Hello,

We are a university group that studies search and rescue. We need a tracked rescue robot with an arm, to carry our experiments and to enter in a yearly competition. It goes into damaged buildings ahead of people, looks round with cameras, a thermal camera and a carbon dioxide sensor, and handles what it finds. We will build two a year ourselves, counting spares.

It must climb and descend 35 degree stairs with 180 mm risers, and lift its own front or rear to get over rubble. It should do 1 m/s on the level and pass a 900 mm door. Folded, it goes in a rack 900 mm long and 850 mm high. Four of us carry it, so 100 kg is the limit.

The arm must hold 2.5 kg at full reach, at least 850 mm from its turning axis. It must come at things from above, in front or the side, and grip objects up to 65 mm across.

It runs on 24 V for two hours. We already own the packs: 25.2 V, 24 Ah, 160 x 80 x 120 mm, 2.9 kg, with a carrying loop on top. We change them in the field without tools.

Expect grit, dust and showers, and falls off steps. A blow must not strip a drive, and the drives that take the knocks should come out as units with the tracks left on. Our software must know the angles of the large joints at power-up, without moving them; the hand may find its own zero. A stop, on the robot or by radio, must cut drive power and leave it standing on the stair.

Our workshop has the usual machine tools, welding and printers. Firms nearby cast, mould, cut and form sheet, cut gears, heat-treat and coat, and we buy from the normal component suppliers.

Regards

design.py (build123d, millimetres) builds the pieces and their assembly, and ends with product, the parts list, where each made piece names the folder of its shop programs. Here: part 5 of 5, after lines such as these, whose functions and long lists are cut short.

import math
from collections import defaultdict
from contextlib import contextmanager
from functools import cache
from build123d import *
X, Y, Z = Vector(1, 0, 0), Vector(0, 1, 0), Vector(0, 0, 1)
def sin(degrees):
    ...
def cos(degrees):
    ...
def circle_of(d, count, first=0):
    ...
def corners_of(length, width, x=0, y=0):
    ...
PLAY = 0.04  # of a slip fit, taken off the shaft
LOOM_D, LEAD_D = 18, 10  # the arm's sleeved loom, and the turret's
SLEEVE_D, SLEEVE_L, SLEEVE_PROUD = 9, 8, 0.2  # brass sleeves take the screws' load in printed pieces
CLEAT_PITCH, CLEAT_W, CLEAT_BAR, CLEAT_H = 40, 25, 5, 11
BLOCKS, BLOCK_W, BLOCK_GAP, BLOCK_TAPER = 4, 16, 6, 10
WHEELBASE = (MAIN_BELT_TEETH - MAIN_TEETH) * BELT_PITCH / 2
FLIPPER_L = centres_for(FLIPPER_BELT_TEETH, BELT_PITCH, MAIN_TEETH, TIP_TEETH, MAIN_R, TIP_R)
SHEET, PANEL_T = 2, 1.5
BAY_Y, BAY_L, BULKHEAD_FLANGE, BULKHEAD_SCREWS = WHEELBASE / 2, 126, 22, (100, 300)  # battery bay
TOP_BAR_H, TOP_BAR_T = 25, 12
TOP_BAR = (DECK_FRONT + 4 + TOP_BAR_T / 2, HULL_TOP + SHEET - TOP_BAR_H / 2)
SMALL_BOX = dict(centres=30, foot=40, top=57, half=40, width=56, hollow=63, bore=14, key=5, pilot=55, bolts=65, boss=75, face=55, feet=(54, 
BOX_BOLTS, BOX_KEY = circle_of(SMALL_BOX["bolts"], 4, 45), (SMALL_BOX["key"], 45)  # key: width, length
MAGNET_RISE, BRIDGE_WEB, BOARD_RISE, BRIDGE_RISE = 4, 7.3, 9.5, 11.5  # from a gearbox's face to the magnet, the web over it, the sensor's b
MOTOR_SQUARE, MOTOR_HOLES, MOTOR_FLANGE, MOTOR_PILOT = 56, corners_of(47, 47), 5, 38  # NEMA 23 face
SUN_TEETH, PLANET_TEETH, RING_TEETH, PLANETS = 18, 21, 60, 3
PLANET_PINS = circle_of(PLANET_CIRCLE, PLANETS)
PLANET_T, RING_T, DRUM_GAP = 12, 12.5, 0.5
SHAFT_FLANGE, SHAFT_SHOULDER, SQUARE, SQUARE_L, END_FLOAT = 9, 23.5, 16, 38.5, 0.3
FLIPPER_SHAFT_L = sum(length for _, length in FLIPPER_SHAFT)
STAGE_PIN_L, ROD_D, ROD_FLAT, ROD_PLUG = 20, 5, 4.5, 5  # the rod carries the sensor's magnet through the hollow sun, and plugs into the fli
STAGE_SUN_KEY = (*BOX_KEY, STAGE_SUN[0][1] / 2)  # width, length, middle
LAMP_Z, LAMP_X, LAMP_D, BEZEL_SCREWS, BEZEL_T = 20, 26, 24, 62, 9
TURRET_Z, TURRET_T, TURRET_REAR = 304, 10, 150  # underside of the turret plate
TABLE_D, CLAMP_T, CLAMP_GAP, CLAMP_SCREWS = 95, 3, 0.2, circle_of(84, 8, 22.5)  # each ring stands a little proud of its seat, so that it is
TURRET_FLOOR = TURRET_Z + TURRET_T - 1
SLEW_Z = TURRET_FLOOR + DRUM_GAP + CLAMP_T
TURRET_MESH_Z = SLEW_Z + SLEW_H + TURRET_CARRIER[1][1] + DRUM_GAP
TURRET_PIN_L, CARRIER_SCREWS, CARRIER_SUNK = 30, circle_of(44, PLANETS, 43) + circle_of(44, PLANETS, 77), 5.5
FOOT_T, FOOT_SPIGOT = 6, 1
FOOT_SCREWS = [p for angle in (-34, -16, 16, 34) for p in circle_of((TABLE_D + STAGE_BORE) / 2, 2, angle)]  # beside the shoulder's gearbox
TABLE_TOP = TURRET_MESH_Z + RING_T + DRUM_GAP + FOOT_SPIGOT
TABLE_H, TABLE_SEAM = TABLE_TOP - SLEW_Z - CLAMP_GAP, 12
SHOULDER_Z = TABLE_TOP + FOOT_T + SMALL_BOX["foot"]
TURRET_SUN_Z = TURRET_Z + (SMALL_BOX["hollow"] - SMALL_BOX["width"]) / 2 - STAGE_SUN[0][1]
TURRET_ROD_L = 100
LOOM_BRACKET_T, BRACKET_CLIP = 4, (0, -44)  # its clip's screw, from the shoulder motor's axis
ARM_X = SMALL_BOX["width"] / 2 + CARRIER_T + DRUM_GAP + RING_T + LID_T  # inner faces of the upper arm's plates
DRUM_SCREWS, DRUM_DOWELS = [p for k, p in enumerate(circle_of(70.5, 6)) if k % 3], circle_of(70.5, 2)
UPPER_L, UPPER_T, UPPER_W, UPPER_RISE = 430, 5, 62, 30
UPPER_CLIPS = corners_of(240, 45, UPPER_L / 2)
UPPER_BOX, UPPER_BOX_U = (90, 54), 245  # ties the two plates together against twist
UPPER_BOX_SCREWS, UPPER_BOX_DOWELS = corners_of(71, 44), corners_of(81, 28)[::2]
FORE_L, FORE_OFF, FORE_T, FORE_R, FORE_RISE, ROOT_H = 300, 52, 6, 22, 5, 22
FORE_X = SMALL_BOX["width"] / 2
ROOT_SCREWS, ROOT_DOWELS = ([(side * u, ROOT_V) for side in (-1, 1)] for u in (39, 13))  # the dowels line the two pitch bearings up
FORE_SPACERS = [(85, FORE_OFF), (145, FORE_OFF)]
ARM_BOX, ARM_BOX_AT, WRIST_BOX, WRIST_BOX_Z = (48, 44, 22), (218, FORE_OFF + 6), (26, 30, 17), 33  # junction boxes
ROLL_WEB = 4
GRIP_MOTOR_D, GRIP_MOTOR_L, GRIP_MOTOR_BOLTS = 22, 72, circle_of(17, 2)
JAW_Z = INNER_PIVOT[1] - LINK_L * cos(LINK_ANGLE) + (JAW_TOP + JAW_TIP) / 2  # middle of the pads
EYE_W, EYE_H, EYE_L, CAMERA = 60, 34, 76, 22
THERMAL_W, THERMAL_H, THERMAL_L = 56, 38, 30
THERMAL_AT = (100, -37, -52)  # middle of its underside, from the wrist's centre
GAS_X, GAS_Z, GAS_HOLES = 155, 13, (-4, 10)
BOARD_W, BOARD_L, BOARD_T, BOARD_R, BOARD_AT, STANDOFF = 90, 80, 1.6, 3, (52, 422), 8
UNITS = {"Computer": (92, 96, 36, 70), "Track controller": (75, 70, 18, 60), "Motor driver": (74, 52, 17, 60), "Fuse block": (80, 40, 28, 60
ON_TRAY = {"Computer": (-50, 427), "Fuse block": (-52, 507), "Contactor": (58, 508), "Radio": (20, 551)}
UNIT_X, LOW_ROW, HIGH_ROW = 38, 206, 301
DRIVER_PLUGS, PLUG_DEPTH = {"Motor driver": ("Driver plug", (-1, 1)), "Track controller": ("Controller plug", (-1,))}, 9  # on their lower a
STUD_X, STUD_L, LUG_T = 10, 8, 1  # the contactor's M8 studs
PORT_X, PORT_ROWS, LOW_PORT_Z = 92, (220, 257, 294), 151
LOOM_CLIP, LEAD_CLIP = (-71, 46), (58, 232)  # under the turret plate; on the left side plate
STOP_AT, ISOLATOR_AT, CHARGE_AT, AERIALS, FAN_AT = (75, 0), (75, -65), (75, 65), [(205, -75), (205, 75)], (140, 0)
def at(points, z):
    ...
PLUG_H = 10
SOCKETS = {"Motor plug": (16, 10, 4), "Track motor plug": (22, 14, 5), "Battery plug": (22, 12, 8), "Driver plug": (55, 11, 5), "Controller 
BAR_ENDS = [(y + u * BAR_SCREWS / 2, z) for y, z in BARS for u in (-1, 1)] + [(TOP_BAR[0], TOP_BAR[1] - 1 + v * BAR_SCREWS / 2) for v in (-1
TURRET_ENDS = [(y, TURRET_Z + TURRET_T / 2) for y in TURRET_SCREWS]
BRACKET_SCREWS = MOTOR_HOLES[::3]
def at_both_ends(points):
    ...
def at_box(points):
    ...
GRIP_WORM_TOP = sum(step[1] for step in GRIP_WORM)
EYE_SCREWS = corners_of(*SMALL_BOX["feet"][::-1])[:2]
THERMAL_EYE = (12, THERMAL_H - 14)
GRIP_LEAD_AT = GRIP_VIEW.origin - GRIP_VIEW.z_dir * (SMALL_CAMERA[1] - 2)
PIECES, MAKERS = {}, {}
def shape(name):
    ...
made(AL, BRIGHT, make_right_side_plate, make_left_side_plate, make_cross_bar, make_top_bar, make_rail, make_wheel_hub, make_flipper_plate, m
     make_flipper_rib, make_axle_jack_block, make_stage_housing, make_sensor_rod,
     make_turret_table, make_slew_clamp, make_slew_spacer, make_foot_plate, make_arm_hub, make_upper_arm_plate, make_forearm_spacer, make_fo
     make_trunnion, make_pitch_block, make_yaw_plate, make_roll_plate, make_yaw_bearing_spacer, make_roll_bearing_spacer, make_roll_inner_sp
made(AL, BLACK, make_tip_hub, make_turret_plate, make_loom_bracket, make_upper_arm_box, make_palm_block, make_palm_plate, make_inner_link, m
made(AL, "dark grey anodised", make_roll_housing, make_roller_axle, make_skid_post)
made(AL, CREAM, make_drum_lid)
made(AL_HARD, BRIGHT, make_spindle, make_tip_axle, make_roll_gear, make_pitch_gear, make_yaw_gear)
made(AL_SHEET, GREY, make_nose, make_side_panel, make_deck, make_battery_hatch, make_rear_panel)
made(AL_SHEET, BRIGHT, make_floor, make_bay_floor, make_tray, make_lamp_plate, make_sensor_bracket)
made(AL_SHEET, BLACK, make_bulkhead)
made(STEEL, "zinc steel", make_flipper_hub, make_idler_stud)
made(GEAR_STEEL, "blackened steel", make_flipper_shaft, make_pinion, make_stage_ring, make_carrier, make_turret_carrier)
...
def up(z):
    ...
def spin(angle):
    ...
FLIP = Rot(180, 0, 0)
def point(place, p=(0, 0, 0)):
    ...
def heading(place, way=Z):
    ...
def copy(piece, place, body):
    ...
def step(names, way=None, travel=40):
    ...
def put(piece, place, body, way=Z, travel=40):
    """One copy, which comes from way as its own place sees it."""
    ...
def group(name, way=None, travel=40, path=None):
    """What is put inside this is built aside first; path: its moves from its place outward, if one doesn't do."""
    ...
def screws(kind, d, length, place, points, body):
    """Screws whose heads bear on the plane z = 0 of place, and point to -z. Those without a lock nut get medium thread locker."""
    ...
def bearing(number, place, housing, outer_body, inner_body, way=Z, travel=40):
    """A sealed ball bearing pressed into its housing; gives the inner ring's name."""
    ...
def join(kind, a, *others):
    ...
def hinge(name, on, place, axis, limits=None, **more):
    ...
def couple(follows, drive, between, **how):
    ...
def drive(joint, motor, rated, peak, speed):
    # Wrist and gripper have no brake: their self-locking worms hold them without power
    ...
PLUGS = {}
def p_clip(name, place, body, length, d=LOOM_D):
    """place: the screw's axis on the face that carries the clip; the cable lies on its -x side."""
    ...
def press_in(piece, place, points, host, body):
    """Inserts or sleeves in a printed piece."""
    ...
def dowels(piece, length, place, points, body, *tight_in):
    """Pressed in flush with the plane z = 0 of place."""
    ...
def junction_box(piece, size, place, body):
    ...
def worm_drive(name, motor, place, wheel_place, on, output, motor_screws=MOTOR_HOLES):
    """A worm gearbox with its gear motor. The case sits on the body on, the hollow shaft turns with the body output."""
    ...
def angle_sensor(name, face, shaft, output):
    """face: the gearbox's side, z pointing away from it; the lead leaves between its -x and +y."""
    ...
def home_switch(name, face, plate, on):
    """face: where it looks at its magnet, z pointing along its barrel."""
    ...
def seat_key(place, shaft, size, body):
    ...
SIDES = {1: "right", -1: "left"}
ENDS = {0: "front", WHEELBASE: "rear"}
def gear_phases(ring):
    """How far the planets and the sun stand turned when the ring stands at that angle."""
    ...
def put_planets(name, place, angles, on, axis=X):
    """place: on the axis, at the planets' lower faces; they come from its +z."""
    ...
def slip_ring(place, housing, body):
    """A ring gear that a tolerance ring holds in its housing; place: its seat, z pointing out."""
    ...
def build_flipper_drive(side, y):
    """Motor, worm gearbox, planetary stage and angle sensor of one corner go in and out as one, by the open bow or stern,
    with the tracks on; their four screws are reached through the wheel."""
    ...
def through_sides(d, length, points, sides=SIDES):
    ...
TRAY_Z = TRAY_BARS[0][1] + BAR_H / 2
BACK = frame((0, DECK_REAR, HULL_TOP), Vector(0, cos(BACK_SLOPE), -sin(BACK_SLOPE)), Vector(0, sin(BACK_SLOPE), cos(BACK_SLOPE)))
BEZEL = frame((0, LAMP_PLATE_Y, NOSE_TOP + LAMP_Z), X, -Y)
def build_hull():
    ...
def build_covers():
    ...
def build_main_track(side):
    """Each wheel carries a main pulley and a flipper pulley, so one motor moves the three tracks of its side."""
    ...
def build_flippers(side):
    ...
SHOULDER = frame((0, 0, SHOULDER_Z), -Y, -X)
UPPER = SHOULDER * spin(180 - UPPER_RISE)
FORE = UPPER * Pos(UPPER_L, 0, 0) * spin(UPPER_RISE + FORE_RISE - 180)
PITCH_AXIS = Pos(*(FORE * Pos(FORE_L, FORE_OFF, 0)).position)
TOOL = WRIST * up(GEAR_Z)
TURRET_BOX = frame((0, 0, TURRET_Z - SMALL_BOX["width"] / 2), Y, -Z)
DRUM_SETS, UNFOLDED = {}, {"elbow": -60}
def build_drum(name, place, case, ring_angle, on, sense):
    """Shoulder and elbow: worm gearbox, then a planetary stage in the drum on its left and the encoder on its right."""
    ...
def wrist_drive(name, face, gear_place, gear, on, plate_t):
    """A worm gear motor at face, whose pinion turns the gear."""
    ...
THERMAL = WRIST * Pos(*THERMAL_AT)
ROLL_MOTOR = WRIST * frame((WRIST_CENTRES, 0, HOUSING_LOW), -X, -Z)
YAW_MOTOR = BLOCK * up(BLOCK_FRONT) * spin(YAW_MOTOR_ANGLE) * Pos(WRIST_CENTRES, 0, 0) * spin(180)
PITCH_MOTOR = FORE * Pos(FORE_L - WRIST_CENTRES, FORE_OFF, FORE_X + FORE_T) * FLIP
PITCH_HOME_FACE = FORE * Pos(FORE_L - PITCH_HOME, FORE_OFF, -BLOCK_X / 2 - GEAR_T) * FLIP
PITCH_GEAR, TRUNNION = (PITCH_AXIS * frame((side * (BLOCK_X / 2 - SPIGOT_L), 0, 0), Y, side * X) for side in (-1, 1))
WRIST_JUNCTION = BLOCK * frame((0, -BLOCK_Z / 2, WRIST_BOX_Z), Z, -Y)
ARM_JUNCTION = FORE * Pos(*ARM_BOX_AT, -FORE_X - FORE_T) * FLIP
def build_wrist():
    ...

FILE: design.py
def build_forearm():
    ring = 180 - UPPER_RISE - FORE_RISE
    with group("elbow gearbox", Z, 0):
        motor = worm_drive("elbow", "Elbow motor", FORE * FLIP, FORE * spin(gear_phases(ring)[1]), "elbow", "elbow sun")
    root = FORE * frame((0, SMALL_BOX["foot"], 0), X, Y)
    block = put("Forearm root", root, "elbow")
    screws("cap", 6, 16, root * up(8), corners_of(*SMALL_BOX["feet"]), "elbow")
    for left in (True, False):
        face = FORE if left else FORE * FLIP
        mirrored = lambda points: [(x, y if left else -y) for x, y in points]
        with group(f"{'left' if left else 'right'} forearm plate", heading(face), 30):
            plate = put(f"{'Left' if left else 'Right'} forearm plate", FORE * up(FORE_X if left else -FORE_X - FORE_T), "elbow")
            inner = bearing("6801", face * Pos(*mirrored([(FORE_L, FORE_OFF)])[0], FORE_X), plate, "elbow", "wrist pitch", -Z)
            join("press", inner, "Pitch gear-1" if left else "Trunnion-1")
            if left:
                wrist_drive("wrist pitch", PITCH_MOTOR, PITCH_GEAR * FLIP, "Pitch gear-1", "elbow", FORE_T)
                step([copy("Forearm spacer", FORE * Pos(u, v, -FORE_X), "elbow") for u, v in FORE_SPACERS], X)
            else:
                home_switch("pitch", PITCH_HOME_FACE, plate, "elbow")
        dowels(dowel(6, 16), 16, face * up(FORE_X + FORE_T), mirrored(ROOT_DOWELS), "elbow", plate, block)
        screws("button", 6, 16, face * up(FORE_X + FORE_T), mirrored(ROOT_SCREWS), "elbow")
        screws("button", 5, 16, face * up(FORE_X + FORE_T), mirrored(FORE_SPACERS[: 1 + left]), "elbow")
        if left:
            with group("wrist", X, 40):
                build_wrist()
    p_clip("forearm clip", FORE * Pos(*FORE_SPACERS[1], -FORE_X - FORE_T) * FLIP * spin(90), "elbow", 20)
    junction_box("Arm junction box", ARM_BOX, ARM_JUNCTION, "elbow")
    hinge("wrist pitch", "elbow", PITCH_AXIS, X, (-105, 95), after=UNFOLDED)
    build_drum("elbow", FORE, FORE * FLIP, ring, "elbow", -1)
    hinge("elbow", "shoulder", FORE, X, (-170, 0))
    drive("elbow", motor, 40, 65, 43)  # 0.6 N m x 40 x 0.53 x 60 / 18 x 0.95; 960 rpm / 133

def build_turret():
    """Worm gearbox under the plate, then a planetary stage inside the table: its planets stand still, and the ring turns the table."""
    (planets, sun_angle), carrier_top = gear_phases(0), TURRET_MESH_Z - DRUM_GAP
    put("Turret plate", up(TURRET_Z), "hull")
    with group("turret gearbox", -Z, 20):
        motor = worm_drive("turret", "Turret motor", TURRET_BOX, Pos(*TURRET_BOX.position) * spin(sun_angle), "hull", "turret sun")
    screws("button", 6, 16, up(TURRET_Z + TURRET_T - 5.5), BOX_BOLTS, "hull")
    put("Slew spacer", up(TURRET_FLOOR), "hull")
    with group("turret table", Z, 20):
        table = put("Turret table", up(TABLE_TOP - TABLE_H), "turret")
        step([outer := copy("Slewing bearing outer ring", up(SLEW_Z), "turret"), copy("Slewing bearing inner ring", up(SLEW_Z), "hull")], -Z, 10)
        join("press", outer, table)
        with group("turret carrier", Z, 40):
            carrier = put("Turret carrier", up(TURRET_FLOOR + CLAMP_GAP), "hull")
            step(pins := [copy("Turret pin", Pos(x, y, TURRET_MESH_Z + PLANET_T - 1 - TURRET_PIN_L), "hull") for x, y in PLANET_PINS], Z, 20)
            join("press", carrier, *pins)
        ring = slip_ring(up(TURRET_MESH_Z), table, "turret")  # with the table's rim on the anvil, so that the bearing is spared
        put("Slew clamp", up(SLEW_Z - CLAMP_T), "turret", -Z)
        screws("sunk", 4, 8, up(SLEW_Z - CLAMP_T) * FLIP, CLAMP_SCREWS, "turret")
    screws("cap", 5, 14, up(carrier_top - CARRIER_SUNK), CARRIER_SCREWS, "hull")
    with group("turret sun", Z, 100):
        pinion = put("Turret sun", shaft := up(TURRET_SUN_Z) * spin(sun_angle), "turret sun")
        seat_key(shaft, SMALL_BOX["bore"], STAGE_SUN_KEY, "turret sun")
    wheels = put_planets("turret", up(TURRET_MESH_Z), planets, "hull", Z)
    p_clip("hull clip", Pos(*LOOM_CLIP, TURRET_Z) * FLIP, "hull", 10)
    hinge("turret", "hull", up(SLEW_Z), Z, (-225, 135))  # a full turn, set about the middle of the looms' slack
    hinge("turret sun", "hull", TURRET_BOX, Z)
    for k, wheel in enumerate(wheels):
        couple(f"turret planet {k + 1}", "turret", [wheel, ring], ratio=round(RING_TEETH / PLANET_TEETH, 4))
    couple("turret sun", "turret planet 1", [pinion, wheels[0]], ratio=round(-PLANET_TEETH / SUN_TEETH, 4))
    drive("turret", motor, 80, 120, 29)  # 1.2 N m x 40 x 0.53 x 60 / 18 x 0.95; 640 rpm / 133; the ring slips at 130 N m


EYE = up(SHOULDER_Z + SMALL_BOX["top"])


def build_arm():
    ring, case = 180 - UPPER_RISE, frame((0, 0, SHOULDER_Z), Y, X)
    with group("shoulder gearbox", Z, TURRET_ROD_L + 10):
        motor = worm_drive("shoulder", "Arm motor", case, SHOULDER * spin(gear_phases(ring)[1]), "turret", "shoulder sun", MOTOR_HOLES[2:])
        flange = frame((0, SMALL_BOX["face"] + MOTOR_FLANGE + LOOM_BRACKET_T, SHOULDER_Z + SMALL_BOX["centres"]), X, -Y)
        put("Loom bracket", flange, "turret", -Z)
        screws("cap", 4, 16, flange * FLIP, BRACKET_SCREWS, "turret")
        p_clip("turret clip", flange * Pos(*BRACKET_CLIP, 0) * FLIP * spin(-90), "turret", 8, LEAD_D)
        foot = put("Foot plate", up(TABLE_TOP - FOOT_SPIGOT), "turret", -Z)
        screws("sunk", 6, 14, up(TABLE_TOP) * FLIP, corners_of(*SMALL_BOX["feet"][::-1]), "turret")
        under = up(TURRET_Z - SMALL_BOX["width"])
        join("press", rod := put(dowel(ROD_D, TURRET_ROD_L), under * up(-MAGNET_RISE), "turret", -Z, 10), foot)
    screws("sunk", 4, 14, up(TABLE_TOP + FOOT_T), FOOT_SCREWS, "turret")
    angle_sensor("turret", under * Rot(0, 180, 0), rod, "turret")
    with group("shoulder camera", Z, 10):
        housing = put("Shoulder camera housing", EYE, "turret")
        join("glue", put("Shoulder camera", EYE * frame((0, 1 - EYE_L / 2, EYE_H / 2 + 2.5), X, -Y), "turret"), housing)
        press_in("Sleeve", EYE, EYE_SCREWS, housing, "turret")
    screws("button", 6, 16, EYE * up(SLEEVE_L), EYE_SCREWS, "turret")
    build_drum("shoulder", SHOULDER, case, ring, "turret", 1)
    hinge("shoulder", "turret", SHOULDER, X, (-8, 172), after={"elbow": -90})
    drive("shoulder", motor, 80, 130, 21)  # 1.2 N m x 40 x 0.53 x 60 / 18 x 0.95; 480 rpm / 133
    for left in (1, -1):
        face = UPPER if left > 0 else UPPER * FLIP
        plate = put("Upper arm plate", face * up(ARM_X), "shoulder")
        if left > 0:
            put("Upper arm box", UPPER * Pos(UPPER_BOX_U, 0, -ARM_X), "shoulder", -Z, 10)
            with group("forearm", X, 10):
                build_forearm()
        for joint, u in (("shoulder", 0), ("elbow", UPPER_L)):
            dowels("Pull dowel", 24, face * Pos(u, 0, ARM_X + UPPER_T), DRUM_DOWELS, "shoulder", plate, *DRUM_SETS[joint][left])
        dowels(dowel(5, 14), 14, face * up(ARM_X + UPPER_T), at_box(UPPER_BOX_DOWELS), "shoulder", plate)
        screws("button", 4, 22 if left > 0 else 14, face * up(ARM_X + UPPER_T), at_both_ends(DRUM_SCREWS), "shoulder")
        screws("button", 5, 16, face * up(ARM_X + UPPER_T), at_box(UPPER_BOX_SCREWS), "shoulder")
    for name, (u, v) in zip(("high clip", "low clip"), UPPER_CLIPS[2:][::-1]):
        p_clip(name, face * Pos(u, v, ARM_X + UPPER_T) * spin(-90), "shoulder", 8)


def build_robot():
    """Turret and arm are built on the bench, and go in and out as one, by the six screws through the side plates."""
    build_hull()
    with group("turret and arm", Z, 120):
        build_turret()
        build_arm()
    through_sides(6, 25, TURRET_ENDS)
    with group("top bar", path=[Y * 30, Z * (TOP_BAR_H + 3)]):
        put("Top bar", Pos(0, *TOP_BAR), "hull")
    through_sides(4, 20, BAR_ENDS[-2:])
    for side in SIDES:
        build_main_track(side)
    for side in SIDES:
        for y in ENDS:
            build_flipper_drive(side, y)
    build_covers()
    for side in SIDES:
        build_flippers(side)


def parents_first(joints):
    known, out = {"hull"}, []
    while len(out) < len(joints):
        out += [j for j in joints if j["on"] in known and j["name"] not in known]
        known |= {j["name"] for j in out}
    return out


def stance():
    """Tilts the robot until it rests on the tips of its front flippers and on its rear wheels."""
    edge = BLOCK_W / 2 + 1 - (CLEAT_H - CLEAT_BAR) * math.tan(math.radians(BLOCK_TAPER))
    tread = [point(place, (u, 0, CLEAT_H)) for place in PLACES["Main cleat"] + PLACES["Flipper cleat"] for u in (-edge, edge)]
    tilt = 0
    for _ in range(20):
        front, rear = (min(z * cos(tilt) - y * sin(tilt) for _, y, z in tread if end * (y - WHEELBASE / 2) > WHEELBASE / 3) for end in (-1, 1))
        tilt += math.degrees((rear - front) / (WHEELBASE + FLIPPER_L))
    return up(-front) * Rot(-tilt, 0, 0)


def on_floor(entry, place):
    """Joints, steps, loops and tools with their points and directions as the robot stands."""
    if isinstance(entry, list):
        return [on_floor(item, place) for item in entry]
    moved = {"at": lambda p: point(place, p), "axis": lambda way: heading(place, way), "from": lambda way: heading(place, way), "steps": lambda steps: on_floor(steps, place),
             "path": lambda moves: [heading(place, move) for move in moves], "through": lambda way: [[body, point(place, p), heading(place, along)] for body, p, along in way]}
    return {word: moved[word](value) if word in moved else value for word, value in entry.items()}


def copies(name):
    return [shape(name).moved(STANCE * place) for place in PLACES[name]]


# ================================================================ cables
# Rails
#   24 V live    pack 25.2 V, fused at 100 A -> isolator -> contactor's live stud, 10 mm2 out and back; a 7.5 A fuse on that stud
#                feeds the power board (5 A fuse) by 1 mm2
#   24 V drives  contactor -> fuse block, and from there a fuse and a lead of its own to each unit: track controllers 40 A,
#                a red and a black 6 mm2; drivers 15 A, twin 1.5 mm2; the power board's precharge and bleed resistors 2 A
#   charging     socket -> the pack's own charge lead, fused at 10 A
#   12 V         power board, 2 A for the computer, and 2 A for radio, fan, relays and the drivers' logic; that goes from unit
#                to unit with the CAN line and feeds encoders and home switches, so that no count is lost in a stop
#   5 V          power board, 2 A, through the computer to the USB cameras and the gas sensor
# Stop circuit: 12 V -> stop button's first NC contact -> radio's stop contact -> coils of the precharge relay and the run relay,
#   which the computer's PRE and RUN outputs enable. 24 V -> stop button's second NC contact -> precharge relay -> 47 ohm -> diode
#   -> drive bus; and from that relay -> run relay -> contactor's coil and enable line, which runs with the CAN line and alone feeds the
#   drivers' gates and the motors' brakes (1.4 A). So a stop opens every way from pack to bus, blocks the bridges and lets the brakes
#   fall in, even while the tracks drive their motors; 1 kohm then empties the bus. The computer drops PRE and RUN at any stop until
#   the operator resets. It proves the contactor by its mirror contact and the precharge relay by the bus voltage that the drivers
#   report; then it gives PRE, proves the run relay by the coil's voltage, and gives RUN once the bus stands at 90 %.
#   The diode keeps the bus from feeding coil and enable line backward, so that either relay, or the second NC contact, stops it alone.
# Drivers, all on one CAN line from the computer; a motor's cable also carries its encoder and its brake
#   track controllers, front bulkhead   left and right track motor, 20 A, 40 A peak
#   drivers, front bulkhead             left: front left flipper (5.5 A, 9 A peak) and shoulder (4.2 A, 8 A peak); right: front right flipper and turret (5.5 A, 8 A peak)
#   drivers, rear bulkhead, low         left: rear left flipper and elbow; right: rear right flipper and wrist pitch (1.4 A, 3 A peak)
#   drivers, rear bulkhead, high        left: wrist yaw and wrist roll; right: gripper, which finds its zero by shutting its pads
#   Each angle sensor, ring encoder and home switch goes to the driver of its joint. The black loom holds the leads of the shoulder's
#   motor, of its ring encoder and of the shoulder camera, which goes to the computer; only the loop between its clips on the right
#   rail and on the turret is free. The blue loom serves all beyond the elbow. Lamps, fan and radio hang on the power board; the
#   lamps are switched by the computer.
# In the battery bay the leads leave their plugs flat along the bulkheads, behind the pack's chute, and cross beside the side plates.
BOARD_PLUGS = {"supply": (25, 32), "coil": (9, 32), "radio": (-8, 32), "fan": (-24, 32), "computer": (-38, 12), "white lamp": (-24, -32), "yellow lamp": (-12, -32), "stop": (6, -32), "logic": (24, -32), "bus": (38.5, -18)}
BLUE, RED, GREEN, LEAD = "#2b2f6e fabric", "red rubber", "#2c7a4e rubber", "black rubber"
BEND = 3.4  # radius, in diameters


def cable(d, finish, *way):
    """Runs straight from corner to corner and round each of them. A body's name says what the following corners are fast to."""
    body, corners = "hull", []
    for item in way:
        if isinstance(item, str):
            body = item
        else:
            corners.append((body, Vector(*item)))
    runs = [b - a for (_, a), (_, b) in zip(corners, corners[1:])]
    reach = [0, *[BEND * d * math.tan(math.radians(a.get_angle(b)) / 2) + 2 for a, b in zip(runs, runs[1:])], 0]
    through = []
    for k, run in enumerate(runs):
        spare = run.length - reach[k] - reach[k + 1]
        ends = [(k, reach[k]), (k + 1, run.length - reach[k + 1])] if spare > 1 else [(k, run.length * reach[k] / (reach[k] + reach[k + 1]))]
        through += [[corners[j][0], [round(v, 1) for v in corners[k][1] + run.normalized() * s], [round(v, 3) for v in run.normalized()]] for j, s in ends]
    return {"d": d, "finish": finish, "through": through}


def out_of(place, length, way=Z):
    """A cable's end at a place, and its first corner."""
    return [point(place), point(place, tuple(way * length))]


def into(place, length, way=Z):
    return out_of(place, length, way)[::-1]


def clipped(name, length):
    return [point(PLUGS[name], (0, y, 0)) for y in (-length, length)]


def off_wall(wall, x, z, depth=PLUG_DEPTH):
    """A place in the bay, that far from a bulkhead; wall: -1 front, 1 rear."""
    return x, BAY_Y + wall * (BAY_L / 2 - depth), z


def terminal(wall, x, row, edge, depth=PLUG_DEPTH):
    """In a driver's plug; edge: -1 its lower one, 1 its upper one."""
    name = "Track controller" if (wall, row) == (-1, HIGH_ROW) else "Motor driver"
    return off_wall(wall, x, row + edge * (UNITS[name][1] + PLUG_H) / 2, depth)


PLUG_INNER, PLUG_OUTER = (UNIT_X + end * SOCKETS["Driver plug"][0] / 2 for end in (-1, 1))


def from_flank(wall, x, row, edge, depth=PLUG_DEPTH):
    """A corner beside the side plate, at x, and from there into the outer end of a driver's plug."""
    return [terminal(wall, u, row, edge, depth) for u in (x, math.copysign(PLUG_OUTER, x))]


def on_tray(name, x, edge):
    return Pos(x, ON_TRAY[name][1] + edge * (UNITS[name][1] / 2 - 4.5), TRAY_Z + SHEET + 14)


def on_board(name):
    return Pos(*BOARD_AT, TRAY_Z + SHEET + STANDOFF + BOARD_T) * Pos(*BOARD_PLUGS[name], 0)


def hull_cables():
    low, middle, high = PORT_ROWS
    front, rear, port, inner, outer = BAY_Y - BAY_L / 2, BAY_Y + BAY_L / 2, PORT_X, PLUG_INNER, PLUG_OUTER
    fuse = lambda x, rise: out_of(on_tray("Fuse block", x, -1), rise)
    usb = lambda x: out_of(on_tray("Computer", x, -1), 16)
    pack, stop, isolator = PLUGS["battery"], BACK * Pos(*STOP_AT, -30), BACK * Pos(*ISOLATOR_AT, -30)
    (stud_x, stud_y), stud_z = ON_TRAY["Contactor"], TRAY_Z + SHEET + STUD_FOOT + 4
    found = []
    for side in SIDES:
        for y, wall in ((0, -1), (WHEELBASE, 1)):  # flipper motors and their angle sensors
            name = f"{ENDS[y]} {SIDES[side]} flipper"
            found.append(cable(5, LEAD, *out_of(PLUGS[name], 37), terminal(wall, side * 54, LOW_ROW, -1)))
            found.append(cable(3, LEAD, *out_of(PLUGS[f"{name} sensor"], 35), (side * 4, y - wall * 120, LOW_PORT_Z), off_wall(wall, side * 4, LOW_PORT_Z), terminal(wall, side * 14, LOW_ROW, -1)))
        found.append(cable(2, LEAD, *out_of(BACK * Pos(AERIALS[0][0], -side * AERIALS[1][1], -10), 9, -Z), (ON_TRAY["Radio"][0] + side * 43, 556, 217), (ON_TRAY["Radio"][0] + side * 33, 556, 217)))
    for wall in (-1, 1):  # CAN line, logic supply and enable line, from unit to unit
        found += [cable(4, LEAD, *[terminal(wall, side * inner, row, edge, 5) for side in SIDES]) for row, edge in ((LOW_ROW, 1), (HIGH_ROW, -1))]
        found.append(cable(4, LEAD, terminal(wall, 56, LOW_ROW, 1, 5), terminal(wall, 56, HIGH_ROW, -1, 5)))
    found += [
        cable(4, LEAD, *from_flank(1, -108, HIGH_ROW, -1, 5)[::-1], *from_flank(-1, -108, HIGH_ROW, -1, 13)),
        # motors and sensors in the hull
        cable(8, LEAD, *out_of(PLUGS["left track motor"], 28), (104, 138, 200), (port + 3, 150, middle), off_wall(-1, port + 3, middle, 12), terminal(-1, outer, HIGH_ROW, -1, 12)),
        cable(8, LEAD, *out_of(PLUGS["right track motor"], 28), (-106.5, 420, 170), (-106.5, 420, middle), (-port - 4, rear + 25, middle), (-port - 4, rear - 30, middle), off_wall(-1, -port - 6, middle, 12), terminal(-1, -outer, HIGH_ROW, -1, 12)),
        cable(5, LEAD, *out_of(PLUGS["turret"], 19), (67, 204, 286), (66, 160, 286), (port - 2, 160, middle - 3), off_wall(-1, port - 2, middle - 3, 12), terminal(-1, outer, LOW_ROW, 1, 8)),
        cable(3, LEAD, *out_of(PLUGS["turret sensor"], 40), (port, 120, low), off_wall(-1, port, low), *from_flank(-1, port, LOW_ROW, -1)),
        # power
        cable(6, RED, *out_of(pack * Pos(-4, 0, 0), 36), (port - 2, BAY_Y + 10, low + 3), (port - 4, rear + 34, low + 3), point(isolator, (-45, 0, 0)), point(isolator, (-9.9, 0, 0))),
        cable(6, RED, *out_of(isolator * Pos(9.9, 0, 0), 36, X), (stud_x + STUD_X, stud_y - 4, stud_z + 2)),
        cable(6, RED, (stud_x - STUD_X - 4, stud_y, stud_z + 2), (28, stud_y, stud_z + 2), (2, 514, 226), (-14, 514, 226)),
        cable(6, LEAD, *out_of(pack * Pos(4, 0, 0), 30), (port + 4, BAY_Y + 4, low - 3), (port + 3, rear + 24, low - 3), (90, 392, 252), (16, 468, 250), (14, 501, 222), (-14, 501, 222)),
        cable(4, RED, *out_of(BACK * Pos(*CHARGE_AT, -14), 18, -Z), (-60, 400, high + 5), (port, rear + 30, high + 5), (port, BAY_Y + 20, high + 5), (port + 4, BAY_Y - 16, 230), (55, BAY_Y - 20, 230), point(pack, (0, 4, 0))),
        cable(5, RED, *fuse(-82, 36), (-port - 4, 400, high + 3), (-port - 4, 310, high + 3), *from_flank(-1, -102, HIGH_ROW, -1, 5)),
        cable(5, LEAD, *fuse(-76, 40), (-port + 2, 400, high + 3), (-port + 2, 310, high + 3), *from_flank(-1, -90, HIGH_ROW, -1, 7)),
        cable(6, RED, *fuse(-70, 32), (-port, 400, high - 4), (-port, 312, high - 4), *from_flank(-1, -104, LOW_ROW, 1, 12)),
        cable(6, RED, *fuse(-63, 32), (-port + 1, 400, middle + 3), off_wall(1, -port + 1, middle + 3, 13), terminal(1, -outer, HIGH_ROW, -1, 12)),
        cable(6, RED, *fuse(-56, 30), (-port + 1, 400, middle - 3), off_wall(1, -port + 1, middle - 3, 13), terminal(1, -outer, LOW_ROW, 1, 12)),
        cable(5, RED, *fuse(-49, 36), (-49, 392, 272), (port + 4, 380, high - 2), (port + 4, 310, high - 2), *from_flank(-1, 104, HIGH_ROW, -1, 5)),
        cable(5, LEAD, *fuse(-43, 36), (-43, 398, 278), (port - 3, 386, high - 2), (port - 3, 310, high - 2), *from_flank(-1, 90, HIGH_ROW, -1, 7)),
        cable(6, RED, *fuse(-36, 30), (-36, 384, 256), (port - 1, 376, middle + 3), off_wall(1, port - 1, middle + 3, 13), terminal(1, outer, HIGH_ROW, -1, 12)),
        cable(6, RED, *fuse(-29, 28), (-29, 376, 248), (port - 1, 368, middle - 3), off_wall(1, port - 1, middle - 3, 13), terminal(1, outer, LOW_ROW, 1, 12)),
        cable(6, RED, *fuse(-22, 30), (-22, 392, 252), (port + 4, 384, middle), (port + 4, 312, middle), *from_flank(-1, 104, LOW_ROW, 1, 13)),
        # power board
        cable(3, RED, (stud_x + STUD_X + 26, stud_y - 7.5, stud_z), (stud_x + STUD_X + 26, 474, stud_z), *into(on_board("supply") * Pos(-2, 0, 0), 26)),
        cable(3, LEAD, *out_of(on_tray("Fuse block", -24, 1), 26), (30, 478, 244), *into(on_board("supply") * Pos(2, 0, 0), 22)),
        cable(3, RED, *out_of(on_tray("Fuse block", -44, 1), 36), (40, 440, 255), *into(on_board("bus"), 32)),
        cable(4, LEAD, *out_of(on_board("coil"), 16), (stud_x, stud_y - 18.5, 229)),
        cable(4, LEAD, *out_of(on_board("radio"), 18), (25, 474, 230), (24, 492, 215), (24, 534, 217)),
        cable(3, LEAD, *out_of(on_board("fan"), 34), *into(BACK * Pos(FAN_AT[0] - 25, -20, -5), 18, -X)),
        cable(4, LEAD, *out_of(on_board("computer"), 16), (-6, BOARD_AT[1] + 12, 232.6)),
        cable(4, LEAD, *out_of(on_board("stop"), 30), *into(stop * Pos(-9.9, 0, 0), 28, -X)),
        cable(4, LEAD, *out_of(on_board("logic"), 16), (port + 3, rear + 16, low + 5), off_wall(1, port + 3, low + 5, 12), terminal(1, outer, LOW_ROW, 1, 6)),
        # computer: radio, CAN line, the arm's USB, drive camera
        cable(4, LEAD, *out_of(on_tray("Computer", -18, 1), 28), (-3, 496, 246), (-2, 516, 217), (-2, 534, 217)),
        cable(3, LEAD, *usb(-54), (-port + 4, rear + 14, low + 4), off_wall(1, -port + 4, low + 4), *from_flank(1, -78, LOW_ROW, 1)),
        cable(3, LEAD, *usb(-74), (-port, rear + 14, low + 5), (-port, rear - 30, low + 5), (-port - 6, front + 40, high), (-port - 6, front + 12, high)),
        cable(3, LEAD, *usb(-84), (-port - 5, rear + 14, low), (-port - 5, 150, low), (-40, -30, 225), *into(BEZEL, 34, -Z)),
    ]
    for lamp, x, k in (("white lamp", -LAMP_X, 0), ("yellow lamp", LAMP_X, 1)):  # their spare length hangs over the left rail
        found.append(cable(3, GREEN, *out_of(BEZEL * Pos(x, 0, BEZEL_T - 22), 14 + 4 * k, -Z), (-88, -42 + 4 * k, 232), (-112, -52, 268), (-128, -28 + 8 * k, 288), (-80, -8, 314 - 8 * k), (-66, 24, 280), (-port - 2 + 4 * k, 150, low - 5),
                           (-port - 2 + 4 * k, rear + 18, low - 5), (0, rear + 22, 240), *into(on_board(lamp), 24)))
    across = lambda row, edge, z: [terminal(1, inner, row, edge, 13), off_wall(1, -14, z, 15), off_wall(1, -102, z, 15)]
    to_arm = [from_flank(1, -104, LOW_ROW, 1, 6)[::-1], across(LOW_ROW, 1, 250), across(HIGH_ROW, -1, 257), from_flank(1, -100, HIGH_ROW, -1, 7)[::-1], from_flank(1, -100, HIGH_ROW, 1)[::-1]]
    for way, (u, v) in zip(to_arm, circle_of(12, 6, 240)):  # the arm's drivers to its connector
        found.append(cable(5, LEAD, *way, (u - port, front + 40, high + v), (u - port, front + 12, high + v)))
    return found


LOOM_BOW = [(-74, -86, 262), (48, -88, 252)]  # in front of the turret's gearbox


def tie(place, body):
    """A white cable tie round the loom, which runs along the z of place."""
    turns = [place * spin(90 * k) for k in range(5)]
    return {"d": 2.5, "finish": "white plastic", "through": [[body, point(turn, (LOOM_D / 2 + 1.25, 0, 0)), heading(turn, Y)] for turn in turns]}


def turret_cables():
    """The black loom, and the three leads that leave it at each end."""
    front, rear, (low, middle, _) = BAY_Y - BAY_L / 2, BAY_Y + BAY_L / 2, PORT_ROWS
    start, end = Vector(-PORT_X, front - 8, middle), Vector(*point(PLUGS["turret clip"], (0, -10, 0)))
    return [
        cable(LEAD_D, LEAD, start, start - Y * 60, *clipped("lead clip", 22), (-72, -52, 252), (76, -56, 252), *clipped("rail clip", 26), (150, 60, 364), "turret", (158, 180, 400), (84, 184, 388), point(PLUGS["turret clip"], (0, 100, 0)), end),
        cable(5, LEAD, terminal(-1, -PLUG_OUTER, LOW_ROW, 1, 7), off_wall(-1, 1 - PORT_X, middle - 2, 12), start + Vector(1, 0, -2)),
        cable(3, LEAD, terminal(-1, -PLUG_OUTER, LOW_ROW, 1, 4), off_wall(-1, 2 - PORT_X, middle + 2, 8), start + Vector(2, 0, 2)),
        cable(3, LEAD, *out_of(on_tray("Computer", -64, -1), 16), (-PORT_X, rear + 14, low), (-PORT_X, front + 60, low), off_wall(-1, -2 - PORT_X, middle + 1, 20), start + Vector(-2, 0, 1)),
        cable(5, LEAD, "turret", end, end - X * 28, (-40, 92, 417), (-40, 212, 417), (0, 212, 417), point(PLUGS["shoulder"])),
        cable(3, LEAD, "turret", end + Z * 3, end + Vector(-18, 0, 3), (-28, 72, 450), (33, 72, 454), (33, -30, 449), (33, -68, 413), *into(PLUGS["shoulder encoder"], 14)),
        cable(3, LEAD, "turret", end + Y * 3, end + Vector(-18, 3, 0), (-28, 84, 446), *into(EYE * Pos(0, 17 - EYE_L / 2, EYE_H / 2 + 2.5), 90, Y)),
    ]


def arm_cables():
    front, high = BAY_Y - BAY_L / 2, PORT_ROWS[2]
    motor_end = lambda face: face * frame((-96, 0, -16.5), Y, -X)
    box = lambda u, v: ARM_JUNCTION * Pos(u, v * ARM_BOX[1] / 2, 11)
    wrist = lambda u, rise=8: WRIST_JUNCTION * Pos(u, WRIST_BOX[1] / 2, rise)
    bow = (Vector(*LOOM_BOW[1]) - Vector(*LOOM_BOW[0])).normalized()
    return [
        cable(LOOM_D, BLUE, (-PORT_X, front - 36, high), (-PORT_X, front - 70, high), *clipped("hull clip", 30), *LOOM_BOW, (146, -35, 318), "shoulder", (112, 14, 383), clipped("low clip", 40)[0], clipped("high clip", 36)[1],
              (162, 440, 585), "elbow", (108, 536, 623), (44.4, 460, 663.5), clipped("forearm clip", 30)[1], clipped("forearm clip", -49)[1]),
        cable(3, LEAD, "elbow", *out_of(PLUGS["elbow encoder"], 16), (24, 436, 707), *into(box(-14, -1), 16, -Y)),
        cable(5, LEAD, "elbow", *out_of(PLUGS["elbow"], 40), *into(box(18, 1), 68, Y)),
        cable(4, LEAD, "elbow", *out_of(motor_end(PITCH_MOTOR), 16), (-50, 234, 715), *into(box(10, -1), 18, -Y)),
        cable(2, LEAD, "elbow", *out_of(PLUGS["pitch home"], 9), *into(ARM_JUNCTION * Pos(ARM_BOX[0] / 2, 0, 16), 10, X)),
        cable(15, BLUE, "elbow", *out_of(box(-6, 1), 36, Y), (105, 225, 575), (135, 200, 503), "wrist pitch", (95, 110, 495), (-14, 50, 593), point(WRIST_JUNCTION, (0, 0, WRIST_BOX[2]))),
        cable(4, LEAD, "wrist pitch", *out_of(motor_end(YAW_MOTOR), 16), (142, 40, 607), (24, 40, 609), *into(WRIST_JUNCTION * Pos(8, -11.5, WRIST_BOX[2]), 20)),
        cable(2, LEAD, "wrist pitch", *out_of(PLUGS["yaw home"], 9), (-34, 52, 704), *into(wrist(-4, 13), 20, Y)),
        cable(4, LEAD, "wrist yaw", *out_of(motor_end(ROLL_MOTOR), 16), (156, -3, 667), (52, -4, 673), (30, -4, 709), "wrist pitch", (-56, -4, 709), (-62, 40, 693), *into(wrist(-8), 36, Y)),
        cable(2, LEAD, "wrist yaw", *out_of(PLUGS["roll home"], 20), (-52, -36, 690), "wrist pitch", (-60, 10, 660), *into(wrist(4, 13), 24, Y)),
        cable(3, LEAD, "wrist roll", *out_of(TOOL * up(ROLL_WEB + GRIP_MOTOR_L), 16), "wrist pitch", (-30, -20, 723), (-54, 30, 683), *into(wrist(0), 26, Y)),
        cable(3, LEAD, "wrist yaw", *out_of(THERMAL * Pos(THERMAL_EYE[0], 19 - THERMAL_L / 2, THERMAL_EYE[1]), 14, Y), (112, -51, 687), (46, -14, 687), (28, -11, 708), "wrist pitch", (-46, -11, 708), (-50, 24, 693), *into(wrist(8), 20, Y)),
        cable(3, LEAD, "wrist yaw", *out_of(THERMAL * Pos(GAS_X - THERMAL_AT[0] + 8, 0, GAS_Z + 19), 13), (186, -69, 671), (182, -60, 615), "wrist pitch", (130, 10, 591), (30, 54, 609), *into(WRIST_JUNCTION * Pos(-8, -11.5, WRIST_BOX[2]), 20)),
        cable(3, LEAD, "wrist yaw", *out_of(THERMAL * Pos(GRIP_LEAD_AT), 80, Y), "wrist pitch", (100, 20, 597), (26, 48, 603), *into(WRIST_JUNCTION * Pos(0, -11.5, WRIST_BOX[2]), 24)),
        tie(frame(Vector(*LOOM_BOW[1]) - bow * 32, Y.cross(bow), bow), "hull"),
        tie(PLUGS["low clip"] * frame((0, -16, 0), Z, Y), "shoulder"),
    ]


def cables():
    return hull_cables() + turret_cables() + arm_cables()


def tolerances():
    """Pieces that share pins are clamped together and reamed as one. The flats of the flipper's shaft are held to its hub's broached square."""
    together = [["Upper arm plate", mate] for mate in ("Upper arm box", "Arm hub", "Drum lid", "Ring gear")] + [["Drum lid", "Ring gear"], ["Turret carrier", "Turret plate"]]
    together += [["Forearm root", f"{side} forearm plate"] for side in ("Left", "Right")]
    flats = at(circle_of(SQUARE - PLAY, 4), FLIPPER_SHAFT_L - SQUARE_L / 2)
    return {"Flipper shaft": {"features": [{"at": point(Pos(flat)), "place": PLAY / 4} for flat in flats]}, "together": together}


if __name__ == "__main__":
    build_robot()
    STANCE = stance()
    assembly = Compound(children=[
        *copies("Right side plate"),  # Right side plate
        *copies("Left side plate"),  # Left side plate
        *copies("Cross bar"),  # Cross bar
        *copies("Top bar"),  # Top bar
        *copies("Rail"),  # Rail
        *copies("Wheel hub"),  # Wheel hub
        *copies("Flipper plate"),  # Flipper plate
        *copies("Slider"),  # Slider
        *copies("Jack block"),  # Jack block
        *copies("Flipper rib"),  # Flipper rib
        *copies("Axle jack block"),  # Axle jack block
        *copies("Stage housing"),  # Stage housing
        *copies("Sensor rod"),  # Sensor rod
        *copies("Turret table"),  # Turret table
        *copies("Slew clamp"),  # Slew clamp
        *copies("Slew spacer"),  # Slew spacer
        *copies("Foot plate"),  # Foot plate
        *copies("Arm hub"),  # Arm hub
        *copies("Upper arm plate"),  # Upper arm plate
        *copies("Forearm spacer"),  # Forearm spacer
        *copies("Forearm root"),  # Forearm root
        *copies("Left forearm plate"),  # Left forearm plate
        *copies("Right forearm plate"),  # Right forearm plate
        *copies("Trunnion"),  # Trunnion
        *copies("Pitch block"),  # Pitch block
        *copies("Yaw plate"),  # Yaw plate
        *copies("Roll plate"),  # Roll plate
        *copies("Yaw bearing spacer"),  # Yaw bearing spacer
        *copies("Roll bearing spacer"),  # Roll bearing spacer
        *copies("Roll inner spacer"),  # Roll inner spacer
        *copies("Tip hub"),  # Tip hub
        *copies("Turret plate"),  # Turret plate
        *copies("Loom bracket"),  # Loom bracket
        *copies("Upper arm box"),  # Upper arm box
        *copies("Palm block"),  # Palm block
        *copies("Palm plate"),  # Palm plate
        *copies("Inner link"),  # Inner link
        *copies("Outer link"),  # Outer link
        *copies("Finger"),  # Finger
        *copies("Roll housing"),  # Roll housing
        *copies("Roller axle"),  # Roller axle
        *copies("Skid post"),  # Skid post
        *copies("Drum lid"),  # Drum lid
        *copies("Spindle"),  # Spindle
        *copies("Tip axle"),  # Tip axle
        *copies("Roll gear"),  # Roll gear
        *copies("Pitch gear"),  # Pitch gear
        *copies("Yaw gear"),  # Yaw gear
        *copies("Nose"),  # Nose
        *copies("Side panel"),  # Side panel
        *copies("Deck"),  # Deck
        *copies("Battery hatch"),  # Battery hatch
        *copies("Rear panel"),  # Rear panel
        *copies("Floor"),  # Floor
        *copies("Bay floor"),  # Bay floor
        *copies("Tray"),  # Tray
        *copies("Lamp plate"),  # Lamp plate
        *copies("Sensor bracket"),  # Sensor bracket
        *copies("Bulkhead"),  # Bulkhead
        *copies("Flipper hub"),  # Flipper hub
        *copies("Idler stud"),  # Idler stud
        *copies("Flipper shaft"),  # Flipper shaft
        *copies("Pinion"),  # Pinion
        *copies("Stage ring"),  # Stage ring
        *copies("Carrier"),  # Carrier
        *copies("Turret carrier"),  # Turret carrier
        *copies("Planet"),  # Planet
        *copies("Sun shaft"),  # Sun shaft
        *copies("Stage sun"),  # Stage sun
        *copies("Turret sun"),  # Turret sun
        *copies("Grip worm"),  # Grip worm
        *copies("Ring gear"),  # Ring gear
        *copies("Step bearing"),  # Step bearing
        *copies("Roller"),  # Roller
        *copies("Chain idler"),  # Chain idler
        *copies("Runner"),  # Runner
        *copies("Main pulley"),  # Main pulley
        *copies("Flipper pulley"),  # Flipper pulley
        *copies("Tip wheel"),  # Tip wheel
        *copies("Skid"),  # Skid
        *copies("Battery cradle"),  # Battery cradle
        *copies("Sensor bridge"),  # Sensor bridge
        *copies("Fan hood"),  # Fan hood
        *copies("Lamp bezel"),  # Lamp bezel
        *copies("Shoulder camera housing"),  # Shoulder camera housing
        *copies("Thermal camera housing"),  # Thermal camera housing
        *copies("Main cleat"),  # Main cleat
        *copies("Flipper cleat"),  # Flipper cleat
        *copies("Jaw pad"),  # Jaw pad
        *copies("Hatch gasket"),  # Hatch gasket
        *copies("Power board"),  # Power board
        *copies("Small gearbox case"),  # Small gearbox case
        *copies("Small gearbox wheel"),  # Small gearbox wheel
        *copies("Small gearbox worm"),  # Small gearbox worm
        *copies("Small gearbox cap"),  # Small gearbox cap
        *copies("Flipper motor"),  # Flipper motor
        *copies("Flipper motor shaft"),  # Flipper motor shaft
        *copies("Turret motor"),  # Turret motor
        *copies("Turret motor shaft"),  # Turret motor shaft
        *copies("Arm motor"),  # Arm motor
        *copies("Arm motor shaft"),  # Arm motor shaft
        *copies("Elbow motor"),  # Elbow motor
        *copies("Elbow motor shaft"),  # Elbow motor shaft
        *copies("Track motor"),  # Track motor
        *copies("Track motor shaft"),  # Track motor shaft
        *copies("Wrist motor"),  # Wrist motor
        *copies("Wrist motor shaft"),  # Wrist motor shaft
        *copies("Grip motor"),  # Grip motor
        *copies("Grip motor shaft"),  # Grip motor shaft
        *copies("Grip wheel"),  # Grip wheel
        *copies("Slewing bearing outer ring"),  # Slewing bearing outer ring
        *copies("Slewing bearing inner ring"),  # Slewing bearing inner ring
        *copies("Main belt"),  # Main belt
        *copies("Flipper belt"),  # Flipper belt
        *copies("Chain"),  # Chain
        *copies("Wheel sprocket"),  # Wheel sprocket
        *copies("Motor sprocket"),  # Motor sprocket
        *copies("Tolerance ring"),  # Tolerance ring
        *copies("O-ring"),  # O-ring
        *copies("Pull dowel"),  # Pull dowel
        *copies("Stage pin"),  # Stage pin
        *copies("Turret pin"),  # Turret pin
        *copies("Planet bush"),  # Planet bush
        *copies("Planet pin"),  # Planet pin
        *copies("Sensor magnet"),  # Sensor magnet
        *copies("Home magnet"),  # Home magnet
        *copies("Home switch"),  # Home switch
        *copies("Angle sensor"),  # Angle sensor
        *copies("Encoder head"),  # Encoder head
        *copies("Encoder ring"),  # Encoder ring
        *copies("Encoder plug"),  # Encoder plug
        *copies("Computer"),  # Computer
        *copies("Track controller"),  # Track controller
        *copies("Motor driver"),  # Motor driver
        *copies("Fuse block"),  # Fuse block
        *copies("Radio"),  # Radio
        *copies("Contactor"),  # Contactor
        *copies("Stud fuse"),  # Stud fuse
        *copies("Battery"),  # Battery
        *copies("Battery strap"),  # Battery strap
        *copies("White lamp"),  # White lamp
        *copies("Yellow lamp"),  # Yellow lamp
        *copies("Drive camera"),  # Drive camera
        *copies("Grip camera"),  # Grip camera
        *copies("Shoulder camera"),  # Shoulder camera
        *copies("Thermal camera"),  # Thermal camera
        *copies("Gas sensor"),  # Gas sensor
        *copies("Stop button"),  # Stop button
        *copies("Panel nut 22"),  # Panel nut 22
        *copies("Isolator"),  # Isolator
        *copies("Charge socket"),  # Charge socket
        *copies("Panel nut 16"),  # Panel nut 16
        *copies("Aerial"),  # Aerial
        *copies("Panel nut 6.35"),  # Panel nut 6.35
        *copies("Arm connector"),  # Arm connector
        *copies("Panel nut 24"),  # Panel nut 24
        *copies("Motor plug"),  # Motor plug
        *copies("Track motor plug"),  # Track motor plug
        *copies("Battery plug"),  # Battery plug
        *copies("Driver plug"),  # Driver plug
        *copies("Controller plug"),  # Controller plug
        *copies("Arm junction box"),  # Arm junction box
        *copies("Wrist junction box"),  # Wrist junction box
        *copies("Grommet"),  # Grommet
        *copies("P-clip 18"),  # P-clip 18
        *copies("P-clip 10"),  # P-clip 10
        *copies("Insert M3"),  # Insert M3
        *copies("Insert M5"),  # Insert M5
        *copies("Insert M6"),  # Insert M6
        *copies("Plain washer M6"),  # Plain washer M6
        *copies("Thin nut M6"),  # Thin nut M6
        *copies("Thin nut M8"),  # Thin nut M8
        *copies("Thumb screw"),  # Thumb screw
        *copies("Sleeve"),  # Sleeve
        *copies("Clinch nut"),  # Clinch nut
        *copies("Fan"),  # Fan
        *copies("Fan filter"),  # Fan filter
        *copies("Standoff"),  # Standoff
        *copies("Bearing 6004 inner ring"),  # Bearing 6004 inner ring
        *copies("Bearing 6004 outer ring"),  # Bearing 6004 outer ring
        *copies("Bearing 6801 inner ring"),  # Bearing 6801 inner ring
        *copies("Bearing 6801 outer ring"),  # Bearing 6801 outer ring
        *copies("Bearing 6804 inner ring"),  # Bearing 6804 inner ring
        *copies("Bearing 6804 outer ring"),  # Bearing 6804 outer ring
        *copies("Bearing 6805 inner ring"),  # Bearing 6805 inner ring

        *copies("Bearing 6805 outer ring"),  # Bearing 6805 outer ring
        *copies("Bearing 6806 inner ring"),  # Bearing 6806 inner ring
        *copies("Bearing 6806 outer ring"),  # Bearing 6806 outer ring
        *copies("Bearing 6901 inner ring"),  # Bearing 6901 inner ring
        *copies("Bearing 6901 outer ring"),  # Bearing 6901 outer ring
        *copies("Bearing 6908 inner ring"),  # Bearing 6908 inner ring
        *copies("Bearing 6908 outer ring"),  # Bearing 6908 outer ring
        *copies("Button screw M3x5"),  # Button screw M3x5
        *copies("Button screw M3x6"),  # Button screw M3x6
        *copies("Button screw M3x8"),  # Button screw M3x8
        *copies("Button screw M3x10"),  # Button screw M3x10
        *copies("Button screw M3x30"),  # Button screw M3x30
        *copies("Button screw M4x8"),  # Button screw M4x8
        *copies("Button screw M4x10"),  # Button screw M4x10
        *copies("Button screw M4x12"),  # Button screw M4x12
        *copies("Button screw M4x14"),  # Button screw M4x14
        *copies("Button screw M4x16"),  # Button screw M4x16
        *copies("Button screw M4x22"),  # Button screw M4x22
        *copies("Button screw M5x8"),  # Button screw M5x8
        *copies("Button screw M5x10"),  # Button screw M5x10
        *copies("Button screw M5x12"),  # Button screw M5x12
        *copies("Button screw M5x16"),  # Button screw M5x16
        *copies("Button screw M5x20"),  # Button screw M5x20
        *copies("Button screw M6x12"),  # Button screw M6x12
        *copies("Button screw M6x16"),  # Button screw M6x16
        *copies("Button screw M6x20"),  # Button screw M6x20
        *copies("Button screw M6x25"),  # Button screw M6x25
        *copies("Button screw M6x35"),  # Button screw M6x35
        *copies("Button screw M6x40"),  # Button screw M6x40
        *copies("Button screw M8x20"),  # Button screw M8x20
        *copies("Button screw M8x25"),  # Button screw M8x25
        *copies("Cap screw M2x8"),  # Cap screw M2x8
        *copies("Cap screw M2.5x8"),  # Cap screw M2.5x8
        *copies("Cap screw M3x10"),  # Cap screw M3x10
        *copies("Cap screw M4x12"),  # Cap screw M4x12
        *copies("Cap screw M4x16"),  # Cap screw M4x16
        *copies("Cap screw M5x10"),  # Cap screw M5x10
        *copies("Cap screw M5x14"),  # Cap screw M5x14
        *copies("Cap screw M5x22"),  # Cap screw M5x22
        *copies("Cap screw M6x16"),  # Cap screw M6x16
        *copies("Cap screw M6x20"),  # Cap screw M6x20
        *copies("Cap screw M6x40"),  # Cap screw M6x40
        *copies("Circlip 12"),  # Circlip 12
        *copies("Circlip 14"),  # Circlip 14
        *copies("Circlip 16"),  # Circlip 16
        *copies("Circlip 20"),  # Circlip 20
        *copies("Circlip 30"),  # Circlip 30
        *copies("Circlip 40"),  # Circlip 40
        *copies("Dowel 3x14"),  # Dowel 3x14
        *copies("Dowel 5x14"),  # Dowel 5x14
        *copies("Dowel 5x20"),  # Dowel 5x20
        *copies("Dowel 5x100"),  # Dowel 5x100
        *copies("Dowel 6x16"),  # Dowel 6x16
        *copies("Hex screw M6x25"),  # Hex screw M6x25
        *copies("Hex screw M6x30"),  # Hex screw M6x30
        *copies("Key 5x16"),  # Key 5x16
        *copies("Key 5x45"),  # Key 5x45
        *copies("Lock nut M3"),  # Lock nut M3
        *copies("Lock nut M5"),  # Lock nut M5
        *copies("Set screw M3x4"),  # Set screw M3x4
        *copies("Set screw M4x5"),  # Set screw M4x5
        *copies("Sunk screw M4x8"),  # Sunk screw M4x8
        *copies("Sunk screw M4x10"),  # Sunk screw M4x10
        *copies("Sunk screw M4x12"),  # Sunk screw M4x12
        *copies("Sunk screw M4x14"),  # Sunk screw M4x14
        *copies("Sunk screw M4x16"),  # Sunk screw M4x16
        *copies("Sunk screw M4x20"),  # Sunk screw M4x20
        *copies("Sunk screw M5x20"),  # Sunk screw M5x20
        *copies("Sunk screw M6x14"),  # Sunk screw M6x14
        *copies("Sunk screw M6x25"),  # Sunk screw M6x25
        *copies("Washer M5"),  # Washer M5
        *copies("Washer M6"),  # Washer M6
        *copies("Washer M8"),  # Washer M8
    ])
    product = {
        "name": "Tracked rescue robot with four flippers and a six-axis arm",
        "yearly": 2,
        "pieces": PIECES,
        "bodies": BODIES,
        "joins": JOINS,
        "tolerances": tolerances(),
        "joints": on_floor(parents_first(JOINTS), STANCE),
        "couples": COUPLES,
        "loops": on_floor(LOOPS, STANCE),
        "drives": DRIVES,
        "tools": [{"on": "Palm plate-1", "at": point(STANCE * TOOL, (0, 0, JAW_Z)), "payload_kg": 2.5}],
        "cables": on_floor(cables(), STANCE),
        "order": on_floor(ORDER[0], STANCE),
        "show": [
            {"move": {"rear left flipper": -140, "rear right flipper": -140, "left track": 240, "right track": 240, "elbow": -70, "wrist pitch": 30}, "seconds": 1.5},
            {"move": {"shoulder": 115, "elbow": -75, "wrist pitch": -40, "turret": 20, "grip": 900, "wrist yaw": 20, "front left flipper": -45}, "seconds": 1.5},
            {"move": {"grip": -780, "front left flipper": 0}, "seconds": 0.7},
            {"move": {"wrist roll": 90, "wrist yaw": 0, "front right flipper": -45}, "seconds": 0.8},
            {"move": {"shoulder": 55, "elbow": -60, "wrist pitch": 0, "turret": -50, "wrist roll": 0, "front right flipper": 0, "left track": 0, "right track": 480}, "seconds": 1.2},
            {"move": {"shoulder": 0, "turret": 0, "grip": 0, "rear left flipper": 0, "rear right flipper": 0}, "seconds": 1},
            {"move": {"elbow": 0}, "seconds": 0.6},
        ],
        "spec": {"grams": 75000, "volts": 24, "run_hours": 2,
                 "loads": [{"joint": name, "newton_metres": torque} for name, torque in (("shoulder", 80), ("elbow", 40), ("wrist pitch", 10), ("front right flipper", 100))]},
    }
